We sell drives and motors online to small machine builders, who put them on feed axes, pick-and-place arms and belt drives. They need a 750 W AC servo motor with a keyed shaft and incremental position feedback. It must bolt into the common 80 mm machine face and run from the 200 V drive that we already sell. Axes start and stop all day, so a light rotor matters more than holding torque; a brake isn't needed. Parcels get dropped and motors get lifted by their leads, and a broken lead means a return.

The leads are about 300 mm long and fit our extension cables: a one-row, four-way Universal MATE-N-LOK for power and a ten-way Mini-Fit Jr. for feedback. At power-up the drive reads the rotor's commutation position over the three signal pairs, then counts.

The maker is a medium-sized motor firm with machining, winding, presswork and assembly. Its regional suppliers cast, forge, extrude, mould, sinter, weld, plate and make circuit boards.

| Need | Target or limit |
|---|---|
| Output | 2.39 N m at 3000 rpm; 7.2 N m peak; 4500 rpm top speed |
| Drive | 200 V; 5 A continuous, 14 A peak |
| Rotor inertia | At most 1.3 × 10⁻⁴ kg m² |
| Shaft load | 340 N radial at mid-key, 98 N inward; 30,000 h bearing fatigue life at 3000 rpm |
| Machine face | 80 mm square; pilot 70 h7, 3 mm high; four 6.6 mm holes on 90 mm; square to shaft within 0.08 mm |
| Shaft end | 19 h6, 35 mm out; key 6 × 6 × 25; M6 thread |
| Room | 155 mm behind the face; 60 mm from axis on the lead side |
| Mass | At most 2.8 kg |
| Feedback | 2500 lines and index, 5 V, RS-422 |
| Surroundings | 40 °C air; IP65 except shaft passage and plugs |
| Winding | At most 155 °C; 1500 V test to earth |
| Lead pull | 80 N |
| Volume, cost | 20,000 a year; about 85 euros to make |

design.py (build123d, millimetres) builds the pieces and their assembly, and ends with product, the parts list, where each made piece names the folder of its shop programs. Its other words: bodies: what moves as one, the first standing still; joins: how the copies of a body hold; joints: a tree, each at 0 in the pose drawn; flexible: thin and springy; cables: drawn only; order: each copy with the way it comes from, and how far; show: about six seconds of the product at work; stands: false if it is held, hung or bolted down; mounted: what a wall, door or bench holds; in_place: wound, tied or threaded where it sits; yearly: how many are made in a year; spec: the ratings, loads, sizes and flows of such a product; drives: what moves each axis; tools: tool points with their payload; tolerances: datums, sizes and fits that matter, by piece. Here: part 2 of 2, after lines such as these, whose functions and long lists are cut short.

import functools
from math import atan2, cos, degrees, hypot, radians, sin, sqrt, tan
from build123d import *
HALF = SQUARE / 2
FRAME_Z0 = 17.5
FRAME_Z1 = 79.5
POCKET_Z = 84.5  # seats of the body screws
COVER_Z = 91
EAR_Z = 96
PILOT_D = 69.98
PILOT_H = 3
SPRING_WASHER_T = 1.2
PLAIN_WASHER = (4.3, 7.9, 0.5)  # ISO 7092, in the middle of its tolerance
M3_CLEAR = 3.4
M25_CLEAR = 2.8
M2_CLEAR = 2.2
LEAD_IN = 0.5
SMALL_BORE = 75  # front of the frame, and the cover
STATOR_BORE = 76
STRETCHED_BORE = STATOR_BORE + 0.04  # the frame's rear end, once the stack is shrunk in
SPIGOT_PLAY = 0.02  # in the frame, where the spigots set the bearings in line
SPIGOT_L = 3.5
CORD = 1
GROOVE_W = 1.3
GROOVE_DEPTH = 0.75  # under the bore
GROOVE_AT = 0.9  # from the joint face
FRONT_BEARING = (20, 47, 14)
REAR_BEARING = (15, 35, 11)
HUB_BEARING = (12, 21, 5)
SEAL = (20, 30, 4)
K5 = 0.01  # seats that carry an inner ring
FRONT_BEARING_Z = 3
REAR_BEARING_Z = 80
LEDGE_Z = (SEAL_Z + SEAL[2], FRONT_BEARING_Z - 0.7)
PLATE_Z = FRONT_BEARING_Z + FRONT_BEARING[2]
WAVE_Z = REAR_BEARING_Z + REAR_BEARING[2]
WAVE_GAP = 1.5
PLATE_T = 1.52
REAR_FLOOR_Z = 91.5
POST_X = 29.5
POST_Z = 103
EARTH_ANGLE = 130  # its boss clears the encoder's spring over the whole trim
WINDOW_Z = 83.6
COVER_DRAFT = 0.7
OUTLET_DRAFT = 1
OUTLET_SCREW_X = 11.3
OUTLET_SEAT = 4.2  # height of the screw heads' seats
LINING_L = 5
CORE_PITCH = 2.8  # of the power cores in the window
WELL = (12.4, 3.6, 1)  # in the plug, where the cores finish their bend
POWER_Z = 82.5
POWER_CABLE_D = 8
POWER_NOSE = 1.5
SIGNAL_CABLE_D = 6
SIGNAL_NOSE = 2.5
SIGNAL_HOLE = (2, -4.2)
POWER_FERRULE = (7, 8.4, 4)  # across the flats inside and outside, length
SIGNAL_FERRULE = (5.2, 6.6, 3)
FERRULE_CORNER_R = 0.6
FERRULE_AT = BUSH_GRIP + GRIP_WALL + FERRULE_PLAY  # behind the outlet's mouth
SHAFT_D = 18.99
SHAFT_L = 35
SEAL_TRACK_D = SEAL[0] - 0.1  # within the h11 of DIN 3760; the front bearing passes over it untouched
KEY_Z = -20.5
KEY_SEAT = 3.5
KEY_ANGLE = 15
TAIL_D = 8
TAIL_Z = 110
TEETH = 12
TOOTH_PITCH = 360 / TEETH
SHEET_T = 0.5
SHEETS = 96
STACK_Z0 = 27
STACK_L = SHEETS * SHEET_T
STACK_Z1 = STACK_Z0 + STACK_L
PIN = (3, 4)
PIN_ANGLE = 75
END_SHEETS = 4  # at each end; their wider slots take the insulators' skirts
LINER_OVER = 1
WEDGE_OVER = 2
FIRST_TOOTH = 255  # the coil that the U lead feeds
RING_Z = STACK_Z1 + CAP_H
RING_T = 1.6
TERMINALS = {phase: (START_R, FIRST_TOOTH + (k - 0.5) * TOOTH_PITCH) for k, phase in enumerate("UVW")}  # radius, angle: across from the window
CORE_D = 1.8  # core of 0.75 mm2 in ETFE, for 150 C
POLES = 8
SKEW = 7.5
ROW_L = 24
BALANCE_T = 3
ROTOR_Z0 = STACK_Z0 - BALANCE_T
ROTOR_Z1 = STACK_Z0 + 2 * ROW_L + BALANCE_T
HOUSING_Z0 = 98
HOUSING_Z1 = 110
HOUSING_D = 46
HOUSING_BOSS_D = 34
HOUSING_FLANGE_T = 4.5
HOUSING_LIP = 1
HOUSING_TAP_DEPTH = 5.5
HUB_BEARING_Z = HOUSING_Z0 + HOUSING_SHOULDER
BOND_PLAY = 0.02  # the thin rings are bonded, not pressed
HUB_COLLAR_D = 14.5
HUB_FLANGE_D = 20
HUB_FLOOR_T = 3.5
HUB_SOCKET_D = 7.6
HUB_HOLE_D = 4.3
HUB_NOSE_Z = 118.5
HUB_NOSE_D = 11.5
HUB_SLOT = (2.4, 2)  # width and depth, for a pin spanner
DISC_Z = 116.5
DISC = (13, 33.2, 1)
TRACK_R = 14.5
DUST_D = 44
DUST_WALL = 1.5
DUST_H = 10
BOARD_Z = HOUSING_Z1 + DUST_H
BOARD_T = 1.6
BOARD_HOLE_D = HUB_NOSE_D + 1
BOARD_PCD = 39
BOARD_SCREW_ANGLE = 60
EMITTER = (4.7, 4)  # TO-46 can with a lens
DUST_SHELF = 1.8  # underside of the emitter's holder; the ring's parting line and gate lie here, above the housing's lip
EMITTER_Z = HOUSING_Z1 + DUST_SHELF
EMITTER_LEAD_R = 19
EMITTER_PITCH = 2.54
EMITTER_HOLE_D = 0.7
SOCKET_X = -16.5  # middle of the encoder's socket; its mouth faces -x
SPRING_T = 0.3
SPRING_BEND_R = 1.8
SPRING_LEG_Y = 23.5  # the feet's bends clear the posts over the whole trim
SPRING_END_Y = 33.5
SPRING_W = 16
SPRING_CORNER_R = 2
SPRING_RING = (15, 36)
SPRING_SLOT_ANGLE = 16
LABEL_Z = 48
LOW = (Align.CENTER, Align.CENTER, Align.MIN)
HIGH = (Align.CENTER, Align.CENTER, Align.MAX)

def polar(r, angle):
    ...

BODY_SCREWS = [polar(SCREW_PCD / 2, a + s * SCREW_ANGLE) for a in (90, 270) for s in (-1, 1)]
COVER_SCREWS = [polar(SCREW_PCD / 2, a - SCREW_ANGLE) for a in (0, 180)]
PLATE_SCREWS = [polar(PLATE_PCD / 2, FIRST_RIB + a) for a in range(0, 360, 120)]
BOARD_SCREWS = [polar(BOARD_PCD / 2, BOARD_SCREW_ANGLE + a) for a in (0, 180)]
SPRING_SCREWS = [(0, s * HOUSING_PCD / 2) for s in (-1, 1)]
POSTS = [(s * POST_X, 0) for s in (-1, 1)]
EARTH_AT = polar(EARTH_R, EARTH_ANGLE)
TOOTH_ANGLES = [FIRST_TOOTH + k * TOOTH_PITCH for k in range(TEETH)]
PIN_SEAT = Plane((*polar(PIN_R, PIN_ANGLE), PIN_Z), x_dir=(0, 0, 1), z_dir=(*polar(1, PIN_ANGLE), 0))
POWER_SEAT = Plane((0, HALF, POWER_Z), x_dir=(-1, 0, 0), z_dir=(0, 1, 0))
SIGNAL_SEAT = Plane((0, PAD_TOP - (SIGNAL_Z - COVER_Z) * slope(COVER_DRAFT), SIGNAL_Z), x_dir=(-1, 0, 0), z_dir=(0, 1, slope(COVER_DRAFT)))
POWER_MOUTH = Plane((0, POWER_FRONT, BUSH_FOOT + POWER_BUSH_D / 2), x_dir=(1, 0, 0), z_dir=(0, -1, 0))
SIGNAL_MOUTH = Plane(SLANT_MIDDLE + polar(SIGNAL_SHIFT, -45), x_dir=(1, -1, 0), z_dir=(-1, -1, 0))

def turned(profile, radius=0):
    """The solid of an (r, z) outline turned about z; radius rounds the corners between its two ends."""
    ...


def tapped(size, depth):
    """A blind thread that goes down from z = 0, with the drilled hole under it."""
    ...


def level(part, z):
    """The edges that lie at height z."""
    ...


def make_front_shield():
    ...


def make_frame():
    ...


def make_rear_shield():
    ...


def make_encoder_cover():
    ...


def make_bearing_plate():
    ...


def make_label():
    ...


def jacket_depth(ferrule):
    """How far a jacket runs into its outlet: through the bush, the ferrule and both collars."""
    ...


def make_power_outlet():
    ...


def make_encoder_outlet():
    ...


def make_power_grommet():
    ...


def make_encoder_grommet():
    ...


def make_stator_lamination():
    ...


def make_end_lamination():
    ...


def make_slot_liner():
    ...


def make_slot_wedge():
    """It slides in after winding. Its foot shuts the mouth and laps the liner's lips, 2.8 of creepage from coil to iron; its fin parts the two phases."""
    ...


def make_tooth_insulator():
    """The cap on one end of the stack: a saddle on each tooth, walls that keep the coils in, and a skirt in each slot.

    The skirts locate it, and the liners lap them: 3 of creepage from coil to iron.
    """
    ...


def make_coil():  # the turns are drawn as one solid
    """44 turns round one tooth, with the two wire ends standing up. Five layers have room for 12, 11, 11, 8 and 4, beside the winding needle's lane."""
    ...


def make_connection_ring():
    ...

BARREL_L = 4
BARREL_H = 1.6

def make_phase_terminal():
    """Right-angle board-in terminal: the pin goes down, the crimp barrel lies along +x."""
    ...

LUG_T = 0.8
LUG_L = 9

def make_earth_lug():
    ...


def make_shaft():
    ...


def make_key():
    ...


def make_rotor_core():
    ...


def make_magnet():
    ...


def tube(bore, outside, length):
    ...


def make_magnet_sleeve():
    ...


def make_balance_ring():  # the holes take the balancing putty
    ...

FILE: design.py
# ---------------------------------------------------------------- encoder

HOUSING_OUTSIDE = [
    (HOUSING_BOSS_D / 2 - 0.3, HOUSING_Z0), (HOUSING_BOSS_D / 2, HOUSING_Z0 + 0.3), (HOUSING_BOSS_D / 2, HOUSING_Z1 - HOUSING_FLANGE_T),
    (HOUSING_D / 2, HOUSING_Z1 - HOUSING_FLANGE_T), (HOUSING_D / 2, HOUSING_Z1 + HOUSING_LIP),
]
HUB_SEAT_R = (HUB_BEARING[1] + BOND_PLAY) / 2
HOUSING_INSIDE = [
    (DUST_D / 2 + 0.1, HOUSING_Z1 + HOUSING_LIP), (DUST_D / 2 + 0.1, HOUSING_Z1), (HUB_SEAT_R + 0.3, HOUSING_Z1), (HUB_SEAT_R, HOUSING_Z1 - 0.3),
    (HUB_SEAT_R, HUB_BEARING_Z), (HUB_BEARING[1] / 2 - 1.5, HUB_BEARING_Z), (HUB_BEARING[1] / 2 - 1.5, HOUSING_Z0),
]


def make_encoder_housing():
    with BuildPart() as housing:
        add(turned(HOUSING_OUTSIDE + HOUSING_INSIDE))
        with Locations(*[(x, y, HOUSING_Z1) for x, y in BOARD_SCREWS]):
            Cylinder(1, HOUSING_FLANGE_T, align=HIGH, mode=Mode.SUBTRACT)
        with Locations(*[Location((x, y, HOUSING_Z0), (180, 0, 0)) for x, y in SPRING_SCREWS]):
            add(tapped(2.5, HOUSING_TAP_DEPTH), mode=Mode.SUBTRACT)
    return housing.part


HUB_Z0 = HOUSING_Z0 + 1
HUB_Z1 = BOARD_Z + BOARD_T
HUB_R = (HUB_BEARING[0] - BOND_PLAY) / 2
HUB_OUTSIDE = [
    (HUB_R - 0.3, HUB_Z0), (HUB_R, HUB_Z0 + 0.3), (HUB_R, HOUSING_Z1),
    (HUB_COLLAR_D / 2, HOUSING_Z1), (HUB_COLLAR_D / 2, DISC_Z - 1.5), (HUB_FLANGE_D / 2, DISC_Z - 1.5), (HUB_FLANGE_D / 2, DISC_Z),
    (DISC[0] / 2 - 0.05, DISC_Z), (DISC[0] / 2 - 0.05, HUB_NOSE_Z - 0.7), (HUB_NOSE_D / 2, HUB_NOSE_Z), (HUB_NOSE_D / 2, HUB_Z1 - 0.3), (HUB_NOSE_D / 2 - 0.3, HUB_Z1),
]


def make_encoder_hub():
    """One screw draws its floor onto the end of the shaft. Its slotted nose ends level with the board.

    With the rotor locked by current, a pin spanner turns it to the edge of the U track, and holds it there while the screw is tightened.
    """
    floor, hole = TAIL_Z + HUB_FLOOR_T, HUB_HOLE_D / 2
    with BuildPart() as hub:
        add(turned([*HUB_OUTSIDE, (HUB_SOCKET_D / 2, HUB_Z1), (HUB_SOCKET_D / 2, floor), (hole, floor), (hole, TAIL_Z),
                    (TAIL_D / 2, TAIL_Z), (TAIL_D / 2, HUB_Z0 + 0.3), (TAIL_D / 2 + 0.3, HUB_Z0)]))
        with Locations((0, 0, HUB_Z1)):
            Box(HUB_FLANGE_D, *HUB_SLOT, align=HIGH, mode=Mode.SUBTRACT)
    return hub.part


def make_code_disc():
    return tube(*DISC)


def holder_outline():
    with BuildSketch() as holder:
        with Locations((TRACK_R, 0)):
            Circle(EMITTER[0] / 2 + 1.4)
            Rectangle(DUST_D / 2 - TRACK_R - 0.8, EMITTER[0] + 2.8, align=(Align.MIN, Align.CENTER))
    return holder.sketch


def make_dust_ring():
    """Keeps dust from the disc, spaces the board and holds the emitter under the tracks. Its straight foot centres it in the housing's lip."""
    r, shelf = DUST_D / 2, DUST_SHELF
    with BuildPart() as ring:
        add(turned([(r - DUST_WALL, 0), (r, 0), (r, shelf), (r - 0.15, DUST_H), (r - DUST_WALL + 0.15, DUST_H)]))
        with BuildSketch():
            with PolarLocations(BOARD_PCD / 2, 2, BOARD_SCREW_ANGLE):
                Circle(2.3)
                Rectangle(1.5, 4.6, align=(Align.MIN, Align.CENTER))
        extrude(amount=DUST_H, taper=OUTLET_DRAFT)
        with Locations(*BOARD_SCREWS):
            Cone(M2_CLEAR / 2, M2_CLEAR / 2 + 0.1, DUST_H, align=LOW, mode=Mode.SUBTRACT)
        with BuildSketch(Plane.XY.offset(shelf)):
            add(holder_outline())
        extrude(amount=2, taper=OUTLET_DRAFT)
        with Locations((TRACK_R, 0, shelf)):
            Cylinder(EMITTER[0] / 2 + 0.03, 2, align=LOW, mode=Mode.SUBTRACT)
        with Locations((EMITTER_LEAD_R, 0, shelf)), GridLocations(0, EMITTER_PITCH, 1, 2):
            Cylinder(0.55, 2, align=LOW, mode=Mode.SUBTRACT)
    return ring.part


def make_emitter():
    """The leads are formed out and up, to reach the board."""
    reach, rise, r = EMITTER_LEAD_R - TRACK_R, BOARD_Z + BOARD_T + 0.8 - EMITTER_Z, 0.22
    with BuildPart() as emitter:
        Cylinder(EMITTER[0] / 2, EMITTER[1], align=LOW)
        fillet(level(emitter, EMITTER[1]), 1)
        Cylinder(EMITTER[0] / 2 + 0.35, 0.3, align=HIGH)
        for y in (-EMITTER_PITCH / 2, EMITTER_PITCH / 2):
            with BuildLine() as lead:
                FilletPolyline((0, y, 0), (0, y, -1.2), (reach, y, -1.2), (reach, y, rise), radius=0.6)
            with BuildSketch():
                with Locations((0, y)):
                    Circle(r)
            sweep(path=lead.line)
    return emitter.part


def make_encoder_board():
    with BuildPart() as board:
        with BuildSketch():
            Circle(DUST_D / 2)
            Circle(BOARD_HOLE_D / 2, mode=Mode.SUBTRACT)
            with Locations(*BOARD_SCREWS):
                Circle(M2_CLEAR / 2, mode=Mode.SUBTRACT)
            with Locations((EMITTER_LEAD_R, 0)), GridLocations(0, EMITTER_PITCH, 1, 2):
                Circle(EMITTER_HOLE_D / 2, mode=Mode.SUBTRACT)
        extrude(amount=BOARD_T)
    return board.part


SOCKET = (4.1, 15.75, 4.25)  # JST GH, nine ways, side entry
SOCKET_PITCH = 1.25


def make_encoder_socket():
    with BuildPart() as socket:
        Box(*SOCKET, align=LOW)
        with Locations((-1, 0, 0.6)):
            Box(SOCKET[0], 12.5, 3, align=LOW, mode=Mode.SUBTRACT)
        with Locations((-1, 0, 3)):
            Box(SOCKET[0], 3, 2, align=LOW, mode=Mode.SUBTRACT)  # keyway
    return socket.part


def make_encoder_lead_plug():
    with BuildPart() as plug:
        with Locations((SOCKET[0] / 2 - 1, 0, 0.6)):
            Box(5.7, 12.5, 3, align=(Align.MAX, Align.CENTER, Align.MIN))
            Box(5.7, 2.8, 3.6, align=(Align.MAX, Align.CENTER, Align.MIN))  # key
    return plug.part


SPRING_RISE = POST_Z - HOUSING_Z0 + SPRING_T


def spring_plan():
    """Seen along the axis: a ring under the housing and two arms, each with a slot for aligning the index."""
    with BuildSketch() as plan:
        Circle(SPRING_RING[1] / 2)
        RectangleRounded(SPRING_W, 2 * SPRING_END_Y, SPRING_CORNER_R)
        Circle(SPRING_RING[0] / 2, mode=Mode.SUBTRACT)
        with Locations(*[(y, x) for x, y in SPRING_SCREWS]):
            Circle(M25_CLEAR / 2, mode=Mode.SUBTRACT)
        for middle in (90, 270):
            SlotArc(Edge.make_circle(POST_X, start_angle=middle - SPRING_SLOT_ANGLE / 2, end_angle=middle + SPRING_SLOT_ANGLE / 2), M3_CLEAR, mode=Mode.SUBTRACT)
    return plan.sketch


def make_encoder_spring():
    """The housing's torque arm: screwed down at both ends, it sits unstressed and gives along the axis."""
    t, leg, rise = SPRING_T, SPRING_LEG_Y, SPRING_RISE
    with BuildPart() as spring:
        with BuildSketch(Plane.YZ) as side:
            upper, lower = [(leg, t), (leg, rise + t), (SPRING_END_Y, rise + t)], [(SPRING_END_Y, rise), (leg + t, rise), (leg + t, 0)]
            Polygon(*[(-y, z) for y, z in (upper + lower)[::-1]], *upper, *lower, align=None)
            at = lambda *corners: [v for v in side.vertices() if any(hypot(abs(v.X) - y, v.Y - z) < 0.01 for y, z in corners)]
            fillet(at(upper[0], lower[1]), SPRING_BEND_R)
            fillet(at(upper[1], lower[2]), SPRING_BEND_R + t)
        extrude(amount=SPRING_RING[1] / 2, both=True)
        extrude(spring_plan(), amount=rise + t, mode=Mode.INTERSECT)
    return spring.part


# ---------------------------------------------------------------- bought parts

RACES = {FRONT_BEARING: 28.6, REAR_BEARING: 21.4, HUB_BEARING: 14.9}  # outside of the inner ring


def ball_row(size, play=0.0):
    """The room that the balls run through."""
    with BuildPart() as row:
        with Locations((0, 0, size[2] / 2)):
            Torus((size[0] + size[1]) / 4, 0.135 * (size[1] - size[0]) + play)
    return row.part


def inner_ring(size):
    with BuildPart() as ring:
        add(tube(size[0], RACES[size], size[2]))
        add(ball_row(size, 0.05), mode=Mode.SUBTRACT)
    return ring.part


def outer_ring(size):  # balls, cage and seals are drawn in one with it
    with BuildPart() as ring:
        add(tube(RACES[size] + 0.4, size[1], size[2]))
        chamfer(ring.edges().filter_by(GeomType.CIRCLE).group_by(SortBy.RADIUS)[-1], 0.3)
        add(ball_row(size))
    return ring.part


def make_shaft_seal():
    """The lip is toward +z; it is fitted lip outward, against the oil of a gearbox."""
    lip, r, w = SEAL_TRACK_D / 2 - 0.1, SEAL[1] / 2, SEAL[2]
    return turned([(lip + 0.7, 0), (r, 0), (r, w), (r - 1.2, w), (r - 1.2, 1.2), (lip + 1.6, 1.2), (lip + 1.6, w - 0.4), (lip + 0.6, w - 0.4), (lip, w - 1.2)])


def make_wave_washer():  # it stands 2.5 high when free, and is drawn 0.2 higher than its gap
    """Three waves; they press with 45 N."""
    t, height = 0.4, WAVE_GAP + 0.2
    rims = [Edge.make_spline([Vector(*polar(r, a), (height - t) / 2 * (1 + cos(radians(3 * a)))) for a in range(0, 360, 10)], periodic=True) for r in (14.5, 17.2)]
    with BuildPart() as washer:
        add(Solid.extrude(Face.make_surface_from_curves(*rims), (0, 0, t)))
    return washer.part


def o_ring(bore):
    """As it sits: stretched by 2 %, so that it clings to the root of its groove."""
    with BuildPart() as ring:
        Torus(bore / 2 - GROOVE_DEPTH + CORD / 2, CORD / 2)
    return ring.part


def make_spring_washer():
    with BuildPart() as washer:
        add(tube(4.1, 7, SPRING_WASHER_T))
        with Locations((2.8, 0, 0)):
            Box(3, 0.4, 4, rotation=(25, 0, 0), mode=Mode.SUBTRACT)
    return washer.part


def make_plain_washer():
    return tube(*PLAIN_WASHER)


TOOTHED_T = 0.4


def make_toothed_washer():
    with BuildPart() as washer:
        add(tube(3.2, 6, TOOTHED_T))
        with PolarLocations(3, 9):
            Box(1.4, 0.4, TOOTHED_T, align=LOW, mode=Mode.SUBTRACT)
    return washer.part


def make_stator_pin():
    with BuildPart() as pin:
        Cylinder(PIN[0] / 2, PIN[1], align=LOW)
        chamfer(pin.edges().filter_by(GeomType.CIRCLE), 0.15)
    return pin.part


HEADS = {"cap": {4: (7, 4, 3)}, "button": {3: (5.7, 1.65, 2)}, "pan": {2: (4, 1.6, 2.1), 2.5: (5, 2.1, 2.9), 3: (5.6, 2.4, 3.2)}}  # across, high, key or cross


def screw(kind, size, length):
    across, high, drive = HEADS[kind][size]
    with BuildPart() as part:
        Cylinder(size / 2, length, align=HIGH)
        chamfer(level(part, -length), 0.12 * size)
        Cylinder(across / 2, high, align=LOW)
        fillet(level(part, high), {"cap": 0.1, "button": 0.8, "pan": 0.55}[kind] * high)
        with BuildSketch(Plane.XY.offset(high)):
            if kind == "pan":
                Rectangle(drive, size / 4)
                Rectangle(size / 4, drive)
            else:
                RegularPolygon(drive / 2, 6, major_radius=False)
        extrude(amount=-0.55 * high, mode=Mode.SUBTRACT)
    return part.part


POWER_PITCH, POWER_PLUG_W, POWER_PLUG_H = 6.35, 26.7, 7.4  # Universal MATE-N-LOK, in one row
SIGNAL_PITCH, SIGNAL_PLUG_H = 4.2, 9.6  # Mini-Fit Jr., in two rows
POWER_STRIP, SIGNAL_STRIP = 16, 16  # free cores behind each plug
SHRINK_D, SHRINK_L = 9.6, 18


def make_power_plug():
    """The cores enter at x = 0, and the contact sleeves point along +x; flats on two of them key it."""
    with BuildPart() as housing:
        Box(14, POWER_PLUG_W, POWER_PLUG_H, align=(Align.MIN, Align.CENTER, Align.CENTER))
        fillet(housing.edges().filter_by(Axis.X), 1)
        with BuildSketch(Plane.YZ.offset(14)):
            with GridLocations(POWER_PITCH, 0, 4, 1):
                Circle(2.6)
                Circle(1.4, mode=Mode.SUBTRACT)
            with Locations((-POWER_PITCH, 2.1)):
                Rectangle(2 * POWER_PITCH, 1, align=(Align.CENTER, Align.MIN), mode=Mode.SUBTRACT)
        extrude(amount=13)
        with BuildSketch():
            side = POWER_PLUG_W / 2
            Polygon((6, side), (8, side), (8, side + 1.6), (18, side + 1.6), (21, side + 2.2), (18, side + 3.6), (18, side + 2.8), (6, side + 2.8), align=None)  # latches
            mirror(about=Plane.XZ)
        extrude(amount=2, both=True)
    return housing.part


def make_encoder_plug():
    """The cores enter at x = 0, and the keyed contact sleeves point along +x."""
    with BuildPart() as housing:
        Box(10, 5 * SIGNAL_PITCH + 1.2, SIGNAL_PLUG_H, align=(Align.MIN, Align.CENTER, Align.CENTER))
        with BuildSketch(Plane.YZ.offset(10)) as sleeves:
            with GridLocations(SIGNAL_PITCH, SIGNAL_PITCH, 5, 2):
                Rectangle(3.6, 3.6)
            chamfer(sleeves.vertices().group_by(Axis.Y)[0], 0.9)
            with GridLocations(SIGNAL_PITCH, SIGNAL_PITCH, 5, 2):
                Rectangle(1.8, 1.8, mode=Mode.SUBTRACT)
        extrude(amount=9.6)
        with BuildSketch(Plane.XZ):
            top = SIGNAL_PLUG_H / 2
            Polygon((6, top), (8, top), (8, top + 1.8), (14, top + 1.8), (14, top + 0.8), (16.5, top + 2), (16.5, top + 3), (1, top + 3), (1, top + 1.8), (6, top + 1.8), align=None)  # latch
        extrude(amount=1.7, both=True)
    return housing.part


def make_shrink_sleeve():
    return tube(POWER_CABLE_D, SHRINK_D, SHRINK_L)


def ferrule(bore, flats, length):
    """As crimped: the hexagon leaves the cable five sixths of its section."""
    with BuildPart() as ring:
        with BuildSketch() as section:
            RegularPolygon(flats / 2, 6, major_radius=False, rotation=30)
            fillet(section.vertices(), FERRULE_CORNER_R)
            RegularPolygon(bore / 2, 6, major_radius=False, rotation=30, mode=Mode.SUBTRACT)
        extrude(amount=length)
    return ring.part


# ---------------------------------------------------------------- places

MOTOR = Plane((0, 0, HALF), x_dir=(-1, 0, 0), z_dir=(0, 1, 0)).location
ROTOR = MOTOR * Rot(0, 0, KEY_ANGLE)
POWER = MOTOR * POWER_SEAT.location
SIGNAL = MOTOR * SIGNAL_SEAT.location
POWER_PLUG = Location((-96, -72, POWER_PLUG_H / 2), (0, 0, 170))
POWER_END = POWER_PLUG * Pos(-POWER_STRIP, 0, (SHRINK_D - POWER_PLUG_H) / 2)  # of the jacket
SIGNAL_PLUG = Location((-15, -103, SIGNAL_PLUG_H / 2), (0, 0, 258))
FORWARD = Rot(180, 0, 0)
TERMINAL_HEADING = 102  # from the radius: each barrel points along the ring, and a little away from the wall


def at(z, x=0, y=0, turn=0, on=MOTOR):
    return on * Location((x, y, z), (0, 0, turn))


TERMINAL_PLACES = {phase: at(RING_Z + RING_T, *polar(r, angle), angle + TERMINAL_HEADING) for phase, (r, angle) in TERMINALS.items()}
LUG_PLACE = at(REAR_FLOOR_Z, *EARTH_AT, EARTH_ANGLE + 90) * FORWARD
SOCKET_PLACE = at(BOARD_Z + BOARD_T, SOCKET_X)
GROOVE_MIDDLE = GROOVE_AT + GROOVE_W / 2
POWER_EXIT, SIGNAL_EXIT = POWER * POWER_MOUTH.location, SIGNAL * SIGNAL_MOUTH.location
SHEET_PLACES = [at(STACK_Z0 + k * SHEET_T, turn=PIN_ANGLE) for k in range(SHEETS)]
BODY_SCREW_Z = POCKET_Z + PLAIN_WASHER[2] + SPRING_WASHER_T

if __name__ == "__main__":
    sheet, end_sheet, liner, wedge = make_stator_lamination(), make_end_lamination(), make_slot_liner(), make_slot_wedge()
    insulator, coil, terminal = make_tooth_insulator(), make_coil(), make_phase_terminal()
    core, magnet, balance_ring, washer, small_o_ring = make_rotor_core(), make_magnet(), make_balance_ring(), make_spring_washer(), o_ring(SMALL_BORE)
    hub_inner, hub_outer, plain_washer = inner_ring(HUB_BEARING), outer_ring(HUB_BEARING), make_plain_washer()
    m4x75, m3x10, m3x5 = screw("cap", 4, 75), screw("button", 3, 10), screw("pan", 3, 5)
    m25x8, m25x5, m2x16 = screw("pan", 2.5, 8), screw("pan", 2.5, 5), screw("pan", 2, 16)
    assembly = Compound(children=[
        MOTOR * make_front_shield(),  # Front shield-1
        MOTOR * make_frame(),  # Frame-1
        MOTOR * make_rear_shield(),  # Rear shield-1
        MOTOR * make_encoder_cover(),  # Encoder cover-1
        MOTOR * Plane((HALF, 0, LABEL_Z), x_dir=(0, 1, 0), z_dir=(1, 0, 0)).location * make_label(),  # Label-1
        *[at(POCKET_Z, x, y) * plain_washer for x, y in BODY_SCREWS],  # Plain washer
        *[at(BODY_SCREW_Z - SPRING_WASHER_T, x, y) * washer for x, y in BODY_SCREWS],  # Spring washer
        *[at(BODY_SCREW_Z, x, y) * m4x75 for x, y in BODY_SCREWS],  # Body screw
        *[at(EAR_Z, x, y) * m3x10 for x, y in COVER_SCREWS],  # Cover screw
        *[at(z + GROOVE_MIDDLE) * small_o_ring for z in (FRAME_Z0, COVER_Z)],  # O-ring
        at(FRAME_Z1 - GROOVE_MIDDLE) * o_ring(STRETCHED_BORE),  # Rear O-ring-1
        at(LEDGE_Z[0]) * FORWARD * make_shaft_seal(),  # Shaft seal-1
        at(FRONT_BEARING_Z) * outer_ring(FRONT_BEARING),  # Front bearing outer ring-1
        at(FRONT_BEARING_Z) * inner_ring(FRONT_BEARING),  # Front bearing inner ring-1
        at(REAR_BEARING_Z) * outer_ring(REAR_BEARING),  # Rear bearing outer ring-1
        at(REAR_BEARING_Z) * inner_ring(REAR_BEARING),  # Rear bearing inner ring-1
        at(WAVE_Z - 0.2) * make_wave_washer(),  # Wave washer-1
        at(PLATE_Z) * make_bearing_plate(),  # Bearing plate-1
        *[at(PLATE_Z + PLATE_T, x, y) * m3x10 for x, y in PLATE_SCREWS],  # Plate screw
        *[place * end_sheet for place in SHEET_PLACES[:END_SHEETS] + SHEET_PLACES[-END_SHEETS:]],  # End lamination
        *[place * sheet for place in SHEET_PLACES[END_SHEETS:-END_SHEETS]],  # Stator lamination
        at(STACK_Z0, turn=FIRST_TOOTH) * FORWARD * insulator,  # Tooth insulator-1
        at(STACK_Z1, turn=FIRST_TOOTH) * insulator,  # Tooth insulator-2
        *[at(STACK_Z0 - LINER_OVER, turn=a + TOOTH_PITCH / 2) * liner for a in TOOTH_ANGLES],  # Slot liner
        *[at(STACK_Z0 - WEDGE_OVER, turn=a + TOOTH_PITCH / 2) * wedge for a in TOOTH_ANGLES],  # Slot wedge
        *[at(STACK_Z0, turn=a) * coil for a in TOOTH_ANGLES],  # Coil
        at(RING_Z) * make_connection_ring(),  # Connection ring-1
        *[place * terminal for place in TERMINAL_PLACES.values()],  # Phase terminal
        LUG_PLACE * make_earth_lug(),  # Earth lug-1
        LUG_PLACE * Pos(0, 0, LUG_T) * make_toothed_washer(),  # Toothed washer-1
        LUG_PLACE * Pos(0, 0, LUG_T + TOOTHED_T) * screw("pan", 3, 6),  # Earth screw-1
        MOTOR * PIN_SEAT.location * make_stator_pin(),  # Stator pin-1
        ROTOR * make_shaft(),  # Shaft-1
        ROTOR * Plane((0, SHAFT_D / 2 - KEY_SEAT, KEY_Z), x_dir=(0, 0, 1), z_dir=(0, 1, 0)).location * make_key(),  # Key-1
        *[at(z, on=ROTOR) * balance_ring for z in (ROTOR_Z0, ROTOR_Z1 - BALANCE_T)],  # Balance ring
        *[at(STACK_Z0 + row * ROW_L, turn=row * SKEW, on=ROTOR) * core for row in (0, 1)],  # Rotor core
        *[at(STACK_Z0 + row * ROW_L, turn=row * SKEW + k * 360 / POLES, on=ROTOR) * magnet for row in (0, 1) for k in range(POLES)],  # Magnet
        at(STACK_Z0) * make_magnet_sleeve(),  # Magnet sleeve-1
        MOTOR * make_encoder_housing(),  # Encoder housing-1
        *[at(HUB_BEARING_Z + k * HUB_BEARING[2]) * hub_outer for k in (0, 1)],  # Encoder bearing outer ring
        *[at(HUB_BEARING_Z + k * HUB_BEARING[2]) * hub_inner for k in (0, 1)],  # Encoder bearing inner ring
        MOTOR * make_encoder_hub(),  # Encoder hub-1
        at(TAIL_Z + HUB_FLOOR_T) * washer,  # Spring washer-5
        at(TAIL_Z + HUB_FLOOR_T + SPRING_WASHER_T) * screw("cap", 4, 12),  # Hub screw-1
        at(DISC_Z) * make_code_disc(),  # Code disc-1
        at(HOUSING_Z1) * make_dust_ring(),  # Dust ring-1
        at(EMITTER_Z, TRACK_R) * make_emitter(),  # Emitter-1
        at(BOARD_Z) * make_encoder_board(),  # Encoder board-1
        *[at(BOARD_Z + BOARD_T, x, y) * m2x16 for x, y in BOARD_SCREWS],  # Board screw
        SOCKET_PLACE * make_encoder_socket(),  # Encoder socket-1
        SOCKET_PLACE * make_encoder_lead_plug(),  # Encoder lead plug-1
        at(HOUSING_Z0 - SPRING_T, turn=90) * make_encoder_spring(),  # Encoder spring-1
        *[at(HOUSING_Z0 - SPRING_T, x, y) * FORWARD * m25x5 for x, y in SPRING_SCREWS],  # Spring screw
        *[at(POST_Z + SPRING_T, x, y) * m3x5 for x, y in POSTS],  # Foot screw
        POWER * make_power_grommet(),  # Power grommet-1
        POWER_EXIT * Pos(0, 0, -FERRULE_AT) * FORWARD * ferrule(*POWER_FERRULE),  # Power ferrule-1
        POWER * make_power_outlet(),  # Power outlet-1
        SIGNAL * make_encoder_grommet(),  # Encoder grommet-1
        SIGNAL_EXIT * Pos(0, 0, -FERRULE_AT) * FORWARD * ferrule(*SIGNAL_FERRULE),  # Encoder ferrule-1
        SIGNAL * make_encoder_outlet(),  # Encoder outlet-1
        *[at(OUTLET_SEAT, side * OUTLET_SCREW_X, turn=30, on=seat) * m25x8 for seat in (POWER, SIGNAL) for side in (-1, 1)],  # Outlet screw
        POWER_PLUG * make_power_plug(),  # Power plug-1
        POWER_END * Rot(0, -90, 0) * make_shrink_sleeve(),  # Shrink sleeve-1
        SIGNAL_PLUG * make_encoder_plug(),  # Encoder plug-1
    ])


# ---------------------------------------------------------------- cables


def point(place, spot, heading):
    """A point of a cable and its direction there, both given in the frame of place."""
    start, ahead = (place * Pos(spot)).position, (place * Pos(Vector(spot) + Vector(heading).normalized())).position
    return ["stator", [round(v, 2) for v in start], [round(v, 3) for v in ahead - start]]


def lying(spots):
    """The inner points of a free run, each heading from the one before to the one after."""
    return [point(Location(), b, Vector(c) - Vector(a)) for a, b, c in zip(spots, spots[1:], spots[2:])]


def cable(d, finish, *points):
    return {"d": d, "finish": finish, "through": list(points)}


AHEAD, BACK, DOWN, OUT, IN = (1, 0, 0), (-1, 0, 0), (0, -1, 0), (0, 0, 1), (0, 0, -1)
POWER_RUN = [(0, 62, 86), (6, 46, 86), (15.5, 32, 86), (24, 17.5, 86), (31.5, 2, 85.5), (38, -15, 77), (39, -33, 60), (30, -52, 41), (12, -65.5, 24), (-12, -75, 12), (-38, -79, 6), (-63, -78, 5)]
POWER_JACKET = [*[point(POWER_EXIT, (0, 0, along), OUT) for along in (-jacket_depth(POWER_FERRULE), POWER_NOSE)], *lying(POWER_RUN),
                *[point(POWER_END, (along, 0, 0), AHEAD) for along in (-SHRINK_L, 0)]]
SIGNAL_RUN = [(-11, 123, 84), (-22, 118, 84), (-33, 109.5, 85), (-38, 92, 85), (-35.5, 71, 85), (-27.5, 50, 85), (-17.5, 29, 86), (-8, 7.5, 86), (-1, -13, 79), (3.5, -36, 61), (4.5, -58, 39), (-1, -76, 19), (-9, -87, 8)]

SIGNAL_CORES = ["red", "black", "green", "yellow", "white", "blue", "orange", "brown", "grey"]  # 5 V, 0 V, A, /A, B, /B, Z, /Z, screen
SIGNAL_CORE_D = 1
# 135 long: the plug is reached with the cover lifted off and laid aside
SERVICE_LOOP = [((9, 23, 128.5), (1, -0.5, 0)), ((25, 2, 128.5), DOWN), ((12, -22, 128), (-1, -0.4, 0)), ((-14, -24, 126.5), (-1, 0.3, -0.1)), ((-30, -11, 124.5), (0, 1, 0))]


# Each power core: colour, place in the jacket, place in the window and in the plug
POWER_CORES = {"W": ("blue", (-1, 1), -1.5), "V": ("white", (-1, -1), -0.5), "U": ("red", (1, -1), 0.5), "PE": ("green", (1, 1), 1.5)}
CORE_BEND = 3.1 * CORE_D
TURN_CENTRE = (1.5 * CORE_PITCH + CORE_BEND, HALF - LINING_L)  # under the window the cores turn about this point, the earth core about its mirror image
TURN_R, TURN_ANGLE = hypot(*TURN_CENTRE), degrees(atan2(TURN_CENTRE[1], TURN_CENTRE[0]))
LANE_Z = 85.3  # between the coils' wire ends and the shield's ribs
EARTH_LOOP = (28.2, 195)  # radius and angle at which the earth core turns back


def round_boss(r, angle, way, z=LANE_Z, outward=0.0):
    """A point of a core that runs round the rear bearing's boss; way: 1 with the angle, -1 against it."""
    return point(MOTOR, (*polar(r, angle), z), Vector(polar(1, angle + 90 * way)) + Vector(polar(outward, angle)))


def phase_run(name, lane):
    """About half-way round the boss: long enough to solder the terminal with the shield held 40 off."""
    last = TERMINALS[name][1] - 360 + 40
    angles = [TURN_ANGLE + (last - TURN_ANGLE) * k / 3 for k in (1, 2, 3)]
    return [round_boss(lane, TURN_ANGLE, -1, WINDOW_Z + 0.4), *[round_boss(lane, a, -1) for a in angles],
            *[point(TERMINAL_PLACES[name], (along, 0, BARREL_H), BACK) for along in (BARREL_L, 1)]]


def earth_run():
    """Past the lug and back: it has 70 of slack and the phases 20 at most, so it is the last to take a pull."""
    r, angle = EARTH_LOOP
    apex = Vector(*polar(r, angle), LANE_Z + 0.8) + polar(CORE_BEND, angle + 90)
    return [round_boss(TURN_R - CORE_BEND, 180 - TURN_ANGLE, 1, WINDOW_Z + 0.4), round_boss(r - 3, angle - 40, 1, outward=-0.25), round_boss(r - CORE_BEND, angle, 1),
            point(MOTOR, apex, (*polar(1, angle), 0.15)), round_boss(r + CORE_BEND, angle, -1, LANE_Z + 1.6), round_boss(r + 4.6, angle - 18, -1, LANE_Z + 1.9, -0.18),
            *[point(LUG_PLACE, (along, 0, LUG_T + CORE_D / 2), BACK) for along in (LUG_L, LUG_L / 2)]]

def in_jacket(across, up):
    """The points of a core inside the power cable, from the plug's end to the outlet."""
    for _, spot, heading in POWER_JACKET[::-1]:
        ahead = Vector(heading)
        left = Vector(OUT).cross(ahead).normalized()
        yield point(Location(), Vector(spot) + left * across + ahead.cross(left) * up, -ahead)


def power_core(name):
    """Unbroken from the plug, along the jacket, down through the window, to the phase's terminal or the earth lug."""
    colour, (across, up), place = POWER_CORES[name]
    x, hole_x, hole_y, high = across * CORE_D / 2, place * CORE_PITCH, WINDOW_Z - POWER_Z, POWER_MOUTH.origin.Z + up * CORE_D / 2
    r = high + WELL[2]
    aside, (ahead, above) = (hole_x - x) / r, polar(r, 45)
    start = [point(POWER_PLUG, (0, place * POWER_PITCH, 0), BACK), *in_jacket(x, up * CORE_D / 2),
             point(POWER, (x + 0.6 * (hole_x - x), hole_y - r + ahead, above - WELL[2]), (1.3 * aside, 1, -1)),
             *[point(POWER, (hole_x, hole_y, -depth), IN) for depth in (WELL[2], LINING_L)]]
    return cable(CORE_D, f"{colour} plastic", *start, *(earth_run() if name == "PE" else phase_run(name, TURN_R - TURN_CENTRE[0] - hole_x)))


# The bundle of signal cores: at the jacket's end, in its bend, and at the foot of the lining
SIGNAL_BUNDLE = [
    SIGNAL_MOUTH.offset(-jacket_depth(SIGNAL_FERRULE)),
    Plane((1.4, -2, 3.1), x_dir=(-0.3, -1, 0.1), z_dir=(-1, 0.4, 0.7)),
    Plane((SIGNAL_HOLE[0] + 1.1, SIGNAL_HOLE[1] - 0.5, -LINING_L), x_dir=(-0.4, -1, 0)),
]


def signal_core(k):
    """From the jacket's end down through the lining, and in a service loop to its place in the lead's plug."""
    across, up = (k // 3 - 1) * SIGNAL_CORE_D, (k % 3 - 1) * SIGNAL_CORE_D
    way_in = [point(SIGNAL * station.location, (across, up, 0), IN) for station in SIGNAL_BUNDLE]
    loop = [point(MOTOR, Vector(spot) + Vector(heading).cross(Vector(OUT)).normalized() * up - Vector(OUT) * across, heading) for spot, heading in SERVICE_LOOP]
    return cable(SIGNAL_CORE_D, f"{SIGNAL_CORES[k]} plastic", *way_in, *loop, point(SOCKET_PLACE, (SOCKET[0] / 2 - 6.7, (4 - k) * SOCKET_PITCH, 2.1), AHEAD))


def plug_core(k):
    """The other end of a signal core: from the jacket to its contact."""
    column, row = k // 2 - 2, k % 2
    return cable(SIGNAL_CORE_D, f"{SIGNAL_CORES[k]} plastic", point(SIGNAL_PLUG, (-SIGNAL_STRIP, 0.9 * column, 1.4 + 1.2 * row), AHEAD),
                 point(SIGNAL_PLUG, (0, column * SIGNAL_PITCH, (row - 0.5) * SIGNAL_PITCH), AHEAD))


# Rails; both come from the drive, which stands in its own cabinet and holds the fuses, the overload trip and the stop circuit:
#   U, V, W: 3 x 200 V, 5 A rated, 13.4 A peak -> power plug (19 A) -> unbroken cores of 0.75 mm2 -> phase terminals (15 A) -> connection ring -> 3 x 4 coils in star
#   PE: power plug -> unbroken green core -> earth lug on the rear shield
#   5 V, 0.12 A -> encoder plug -> screened pairs -> encoder board and emitter; A, B and Z return to the drive's RS-422 inputs
# Each cable is pushed through its bush and gets its ferrule. Its cores then pass the grommet one by one, and get their terminals or their plug afterwards.
CABLES = [
    cable(POWER_CABLE_D, "#262626 rubber", *POWER_JACKET),
    *[power_core(name) for name in POWER_CORES],
    cable(SIGNAL_CABLE_D, "#262626 rubber", point(SIGNAL_EXIT, (0, 0, -jacket_depth(SIGNAL_FERRULE)), OUT), point(SIGNAL_EXIT, (0, 0, SIGNAL_NOSE), OUT), *lying(SIGNAL_RUN),
          point(SIGNAL_PLUG, (-SIGNAL_STRIP, 0, 2), (1, 0.3, -0.4))),
    *[signal_core(k) for k in range(len(SIGNAL_CORES))],
    *[plug_core(k) for k in range(len(SIGNAL_CORES))],
]


# ---------------------------------------------------------------- product


def copies(name, last, first=1):
    return [f"{name}-{k}" for k in range(first, last + 1)]


def made(name, material, finish, **more):
    return {name: {"folder": name.lower().replace(" ", "_"), "material": material, "finish": finish, **more}}


def put(names, way=(0, 1, 0), travel=30):
    return {"put": [names] if isinstance(names, str) else names, "from": list(way), "travel": travel}


def held(d, z, size):
    """A round face about z, with its tolerance on the size as drawn."""
    return {"at": [d / 2, 0, z], "size": size}


def rings(name, k=1):
    return [f"{name} inner ring-{k}", f"{name} outer ring-{k}"]


SPIGOT_LAND = (GROOVE_AT + GROOVE_W + SPIGOT_L - LEAD_IN) / 2  # from the joint face
BLACK, FRONT, UP = "#2a2a2c plastic", (0, -1, 0), (0, 0, 1)
LAMINATIONS = [*copies("End lamination", END_SHEETS), *copies("Stator lamination", SHEETS - 2 * END_SHEETS), *copies("End lamination", 2 * END_SHEETS, END_SHEETS + 1)]
LINERS, WEDGES, COILS, MAGNETS = copies("Slot liner", TEETH), copies("Slot wedge", TEETH), copies("Coil", TEETH), copies("Magnet", 2 * POLES)
PIN_WAY = (-cos(radians(PIN_ANGLE)), 0, sin(radians(PIN_ANGLE)))
KEY_WAY = (sin(radians(KEY_ANGLE)), 0, cos(radians(KEY_ANGLE)))
SIGNAL_WAY = (0, sin(radians(COVER_DRAFT)), cos(radians(COVER_DRAFT)))

product = {
    "name": "AC servo motor, 750 W, 80 mm flange",
    "yearly": 20000,
    "pieces": {
        **made("Front shield", "aluminium A380", "aluminium"),
        **made("Frame", "aluminium 6063-T6", "#1f2023 paint", inside="aluminium"),
        **made("Rear shield", "aluminium A380", "aluminium"),
        **made("Encoder cover", "aluminium A380", "aluminium"),
        **made("Bearing plate", "structural steel S355", "zinc steel"),
        **made("Label", "PET", "white plastic"),
        **made("Power outlet", "PA6-GF30 V0", BLACK),
        **made("Encoder outlet", "PA6-GF30 V0", BLACK),
        **made("Power grommet", "rubber NBR", "black rubber"),
        **made("Encoder grommet", "rubber NBR", "black rubber"),
        **made("Stator lamination", "electrical steel M400-50A", "steel"),
        **made("End lamination", "electrical steel M400-50A", "steel"),
        **made("Slot liner", "PET", "#efe9d8 plastic", flexible=True),
        **made("Slot wedge", "PET", "#efe9d8 plastic"),
        **made("Tooth insulator", "PBT-GF30 V0", "#e4d9bd plastic"),
        **made("Connection ring", "FR4", "green plastic"),
        **made("Shaft", "steel C45", "steel"),
        **made("Rotor core", "sintered steel", "steel"),
        **made("Balance ring", "brass C360", "brass"),
        **made("Encoder housing", "aluminium 6061-T6", "aluminium"),
        **made("Encoder hub", "brass C360", "brass"),
        **made("Dust ring", "PBT-GF30", BLACK),
        **made("Encoder board", "FR4", "green plastic"),
        **made("Encoder spring", "stainless spring steel 301", "stainless steel", flexible=True),
        "Coil": {"bought": "enamelled copper wire 0.71 mm, grade 2, class 200, 5.4 m: motor winding of 44 turns, 0.235 ohm, 5 A", "material": "copper", "finish": "copper", "grams": 19.5},  # the wire is bought; the maker winds it
        "Magnet": {"bought": "arc magnet NdFeB N45SH, nickel plated, 24 x 12.3 x 3.8", "material": "NdFeB", "finish": "nickel", "grams": 6.9},
        "Magnet sleeve": {"bought": "glass-fibre banding tape with epoxy, 0.2 mm", "material": "glass fibre", "finish": "#d9d2a6 plastic", "grams": 2.3},
        "Code disc": {"bought": "glass code disc 33.2 x 13 x 1, 2500 lines, index and UVW tracks", "material": "glass", "finish": "clear", "grams": 1.8},
        "Emitter": {"bought": "infrared LED 850 nm 20 mA, TO-46 with collimating lens", "finish": "brass", "grams": 0.3},
        "Encoder socket": {"bought": "connector socket JST SM09B-GHS-TB", "material": "PA6", "finish": "#efe9d8 plastic", "grams": 0.3},
        "Encoder lead plug": {"bought": "connector plug JST GHR-09V-S", "material": "PBT", "finish": "white plastic", "grams": 0.2},
        "Phase terminal": {"bought": "board-in crimp terminal, right angle, 0.75 mm2, 15 A peak", "material": "brass", "finish": "tin", "grams": 0.15},
        "Earth lug": {"bought": "ring terminal M3, 0.75 mm2", "material": "copper", "finish": "tin", "grams": 0.4},
        "Power plug": {"bought": "plug Universal MATE-N-LOK, 1 x 4 ways, 600 V 19 A", "material": "PA6", "finish": "#f1eee6 plastic", "grams": 4.5},
        "Shrink sleeve": {"bought": "heat-shrink sleeve 12.7, 18 long", "material": "polyolefin", "finish": "#1c1c1c rubber", "grams": 0.4},
        "Power ferrule": {"bought": "crimp ferrule for a jacket of 8 mm, 4 long", "material": "brass", "finish": "nickel", "grams": 0.6},
        "Encoder ferrule": {"bought": "crimp ferrule for a jacket of 6 mm, 3 long", "material": "brass", "finish": "nickel", "grams": 0.35},
        "Encoder plug": {"bought": "plug Mini-Fit Jr. 10 ways", "material": "PA6", "finish": BLACK, "grams": 4},
        "Front bearing inner ring": {"bought": "BEARING 6204", "grams": 33},
        "Front bearing outer ring": {"bought": "BEARING 6204", "grams": 73},
        "Rear bearing inner ring": {"bought": "BEARING 6202", "grams": 14},
        "Rear bearing outer ring": {"bought": "BEARING 6202", "grams": 31},
        "Encoder bearing inner ring": {"bought": "BEARING 6801", "grams": 2},
        "Encoder bearing outer ring": {"bought": "BEARING 6801", "grams": 4},
        "Wave washer": {"bought": "wave spring washer 29 x 34.4 x 0.4, 2.5 high, for a 35 mm bearing", "material": "spring steel", "finish": "blackened steel", "flexible": True, "grams": 0.9},
        "Shaft seal": {"bought": "rotary shaft seal 20 x 30 x 4, NBR", "material": "rubber NBR", "finish": "black rubber", "grams": 3},
        "O-ring": {"bought": "ORING 72x1"},
        "Rear O-ring": {"bought": "ORING 73x1"},
        "Key": {"bought": "parallel key DIN 6885 A 6 x 6 x 25 with jacking hole", "material": "steel C45", "finish": "steel", "grams": 6.3},
        "Spring washer": {"bought": "spring washer DIN 7980 M4", "material": "spring steel", "finish": "zinc steel", "grams": 0.2},
        "Plain washer": {"bought": "small plain washer ISO 7092 M4", "material": "steel", "finish": "zinc steel", "grams": 0.14},
        "Toothed washer": {"bought": "serrated lock washer DIN 6798 A 3.2", "material": "spring steel", "finish": "zinc steel", "grams": 0.05},
        "Stator pin": {"bought": "ISO2338 3x4"},
        # Screws without a lock washer have a thread-locking patch, which their names leave out
        "Body screw": {"bought": "ISO4762 M4x75", "finish": "zinc steel"},
        "Cover screw": {"bought": "ISO7380 M3x10", "finish": "zinc steel"},
        "Plate screw": {"bought": "ISO7380 M3x10", "finish": "zinc steel"},
        "Earth screw": {"bought": "ISO7045 M3x6"},
        "Foot screw": {"bought": "ISO7045 M3x5"},
        "Hub screw": {"bought": "ISO4762 M4x12"},
        "Board screw": {"bought": "ISO7045 M2x16"},
        "Spring screw": {"bought": "ISO7045 M2.5x5"},
        "Outlet screw": {"bought": "ISO7045 M2.5x8", "finish": "nickel"},
    },
    "bodies": {
        "stator": ["Front shield-1"],
        "rotor": ["Shaft-1", "Key-1", *copies("Balance ring", 2), *copies("Rotor core", 2), *MAGNETS, "Magnet sleeve-1", "Front bearing inner ring-1", "Rear bearing inner ring-1",
                  *copies("Encoder bearing inner ring", 2), "Encoder hub-1", "Spring washer-5", "Hub screw-1", "Code disc-1"],
    },
    "joins": [
        *[[name, "Frame-1", "press"] for name in LAMINATIONS],  # bonded shrink fit: the cold stack is wetted with retaining compound for 175 C, and goes into the frame at 150 C
        ["Stator pin-1", "Frame-1", "press"],
        *[[a, b, "glue"] for a, b in zip(LAMINATIONS, LAMINATIONS[1:])],  # bonding varnish
        *[[name, "Stator lamination-1", "glue"] for name in LINERS],  # the impregnating varnish bonds them to the whole stack
        *[[wedge, liner, "glue"] for wedge, liner in zip(WEDGES, LINERS)],
        ["Tooth insulator-1", LAMINATIONS[0], "glue"],
        ["Tooth insulator-2", LAMINATIONS[-1], "glue"],
        *[[name, "Tooth insulator-1", "tie"] for name in COILS],
        *[[name, "Connection ring-1", "solder"] for name in COILS + copies("Phase terminal", 3)],
        *[[name, "Shaft-1", "press"] for name in ["Key-1", *copies("Balance ring", 2), *copies("Rotor core", 2), "Front bearing inner ring-1", "Rear bearing inner ring-1"]],
        *[[name, f"Rotor core-{k // POLES + 1}", "glue"] for k, name in enumerate(MAGNETS)],
        *[[ring, core, "glue"] for ring, core in zip(copies("Balance ring", 2), copies("Rotor core", 2))],
        *[["Magnet sleeve-1", name, "glue"] for name in MAGNETS],
        ["Shaft seal-1", "Front shield-1", "press"],
        *[[name, "Encoder housing-1", "glue"] for name in copies("Encoder bearing outer ring", 2)],
        *[[name, "Encoder hub-1", "glue"] for name in copies("Encoder bearing inner ring", 2)],
        ["Code disc-1", "Encoder hub-1", "glue"],
        ["Emitter-1", "Dust ring-1", "glue"],
        ["Emitter-1", "Encoder board-1", "solder"],
        ["Encoder socket-1", "Encoder board-1", "solder"],
        ["Encoder lead plug-1", "Encoder socket-1", "press"],  # it is pushed in, and latches; the latch isn't drawn
        ["Label-1", "Frame-1", "glue"],
    ],
    "joints": [{"name": "shaft", "type": "hinge", "on": "stator", "moves": "rotor", "at": [0, 0, HALF], "axis": [0, 1, 0]}],
    # 0.58 N m/A when hot: 2.39 N m at 4.2 A, which takes 176 V at 4500 rpm; 7.2 N m at 12.9 A with the magnets up to 75 C, at 13.4 A when hot.
    "drives": [{"joint": "shaft", "by": ["Coil-1", "Magnet-1"], "rated": 2.39, "peak": 7.2, "speed": 4500 * 6, "brake": False}],
    "tools": [{"on": "Shaft-1", "at": [0, KEY_Z, HALF], "payload_kg": 34.7}],
    "cables": CABLES,
    "order": [
        {"group": "wound stator", "steps": [
            *[put(name, travel=5) for name in LAMINATIONS],
            put("Tooth insulator-1", FRONT, 10),
            put("Tooth insulator-2", travel=10),
            put(LINERS, travel=60),
            {"put": COILS, "in_place": "wound"},
            put(WEDGES, travel=60),
            put("Connection ring-1", travel=10),
            # The pin stands in the bore before the frame is heated, and keys the stack as it slides in
            {"group": "pinned frame", "steps": [put("Frame-1"), put("Stator pin-1", PIN_WAY, 10)]},
            put("@pinned frame", FRONT, 65),
        ]},
        {"group": "rotor", "steps": [
            put("Shaft-1"),
            put("Balance ring-1", travel=90),
            put("Rotor core-1", travel=90),
            put(MAGNETS[:POLES], travel=90),
            put("Rotor core-2", travel=65),
            put(MAGNETS[POLES:], travel=65),
            put("Balance ring-2", travel=40),
            {"put": ["Magnet sleeve-1"], "in_place": "wound"},
            put(rings("Front bearing"), FRONT, 55),
            put(rings("Rear bearing"), travel=35),
        ]},
        {"group": "rear end", "steps": [
            put("Rear shield-1"),
            {"put": ["Rear O-ring-1", "O-ring-2"], "in_place": "opened"},  # O-rings are stretched over their spigots
            put("Power grommet-1", UP, 15),
            put("Power ferrule-1", UP, 15),
            put("Earth lug-1", FRONT, 20),
            put("Toothed washer-1", FRONT, 20),
            put("Earth screw-1", FRONT, 25),
            put("Wave washer-1", FRONT, 20),
        ]},
        # The leads are soldered and laid round the boss before there is a rotor in the way; ring and boss then shut them in, with a gap of 1
        {"group": "closed stator", "steps": [
            put("@wound stator"),
            put(copies("Phase terminal", 3), travel=10),
            put("@rear end", travel=40),
        ]},
        {"group": "encoder", "steps": [
            put("Encoder housing-1"),
            put(rings("Encoder bearing", 1), travel=15),
            put(rings("Encoder bearing", 2), travel=15),
            put("Encoder hub-1", travel=20),
            {"group": "emitter ring", "steps": [put("Dust ring-1"), put("Emitter-1", FRONT, 15)]},
            put("@emitter ring", travel=15),
            put("Code disc-1", travel=10),
            {"group": "board", "steps": [put("Encoder board-1"), put("Encoder socket-1", travel=5)]},
            put("@board", travel=10),
            put(copies("Board screw", 2), travel=25),
            put("Encoder spring-1", FRONT, 10),
            put(copies("Spring screw", 2), FRONT, 10),
        ]},
        {"group": "cover", "steps": [
            put("Encoder cover-1"),
            put("Encoder grommet-1", SIGNAL_WAY, 15),
            put("Encoder ferrule-1", SIGNAL_WAY, 15),
            put("Encoder outlet-1", SIGNAL_WAY, 15),
            put(copies("Outlet screw", 4, 3), SIGNAL_WAY, 20),
        ]},
        put("Front shield-1"),
        {"put": ["O-ring-1"], "in_place": "opened"},
        put("@rotor", travel=60),
        put("Bearing plate-1", travel=100),
        put(copies("Plate screw", 3), travel=105),
        put("@closed stator", travel=100),
        put(copies("Plain washer", 4)),
        put(copies("Spring washer", 4)),
        put(copies("Body screw", 4), travel=100),
        put("Power outlet-1", UP, 15),
        put(copies("Outlet screw", 2), UP, 20),
        put("@encoder", travel=20),
        put("Spring washer-5"),
        put("Hub screw-1"),
        put(copies("Foot screw", 2)),
        put("Encoder lead plug-1", (1, 0, 0), 25),
        put("@cover", travel=40),
        put(copies("Cover screw", 2), travel=55),
        put("Shaft seal-1", FRONT, 40),
        put("Key-1", KEY_WAY, 45),
        put("Label-1", BACK, 5),
        put(["Shrink sleeve-1", "Power plug-1", "Encoder plug-1"], UP, 15),
    ],
    "show": [
        {"move": {"shaft": 90}, "seconds": 0.8},
        {"move": {"shaft": -90}, "seconds": 1.2},
        {"move": {"shaft": 1080}, "seconds": 3, "steady": True},
        {"move": {"shaft": 720}, "seconds": 1},
    ],
    "tolerances": {
        "Frame": {"features": [held(STATOR_BORE, STACK_Z0 + STACK_L / 2, "JS7"), held(SMALL_BORE, FRAME_Z0 + SPIGOT_LAND, "JS7")]},
        "Front shield": {"features": [held(SMALL_BORE - SPIGOT_PLAY, FRAME_Z0 + SPIGOT_LAND, "js6"), held(PILOT_D, -PILOT_H / 2, [-0.01, 0.02])]},  # pilot 70 h7
        "Rear shield": {"features": [held(STRETCHED_BORE - SPIGOT_PLAY, FRAME_Z1 - SPIGOT_LAND, "js6")]},
        "Shaft": {"features": [
            held(SHAFT_D, KEY_Z, [-0.003, 0.01]),  # 19 h6
            held(FRONT_BEARING[0] + K5, FRONT_BEARING_Z + FRONT_BEARING[2] / 2, [-0.008, 0.001]),  # 20 k5
        ]},
    },
    "stands": False,
    "mounted": ["Front shield-1"],
    "spec": {
        "grams": 2500,
        "volts": 200,
        "watts": 750,
        "ip": 65,  # apart from the shaft's passage and the two plugs
        "mates": [["Front shield-1", "PCD 90"], ["Shaft-1", "M6"]],
        "loads": [{"on": "Shaft-1", "newtons": 340, "way": [0, 0, -1], "at": [0, KEY_Z, HALF]}, {"on": "Shaft-1", "newtons": 98, "way": [0, 1, 0], "at": [0, -SHAFT_L, HALF]},
                  {"joint": "shaft", "newton_metres": 7.2}],
    },
}
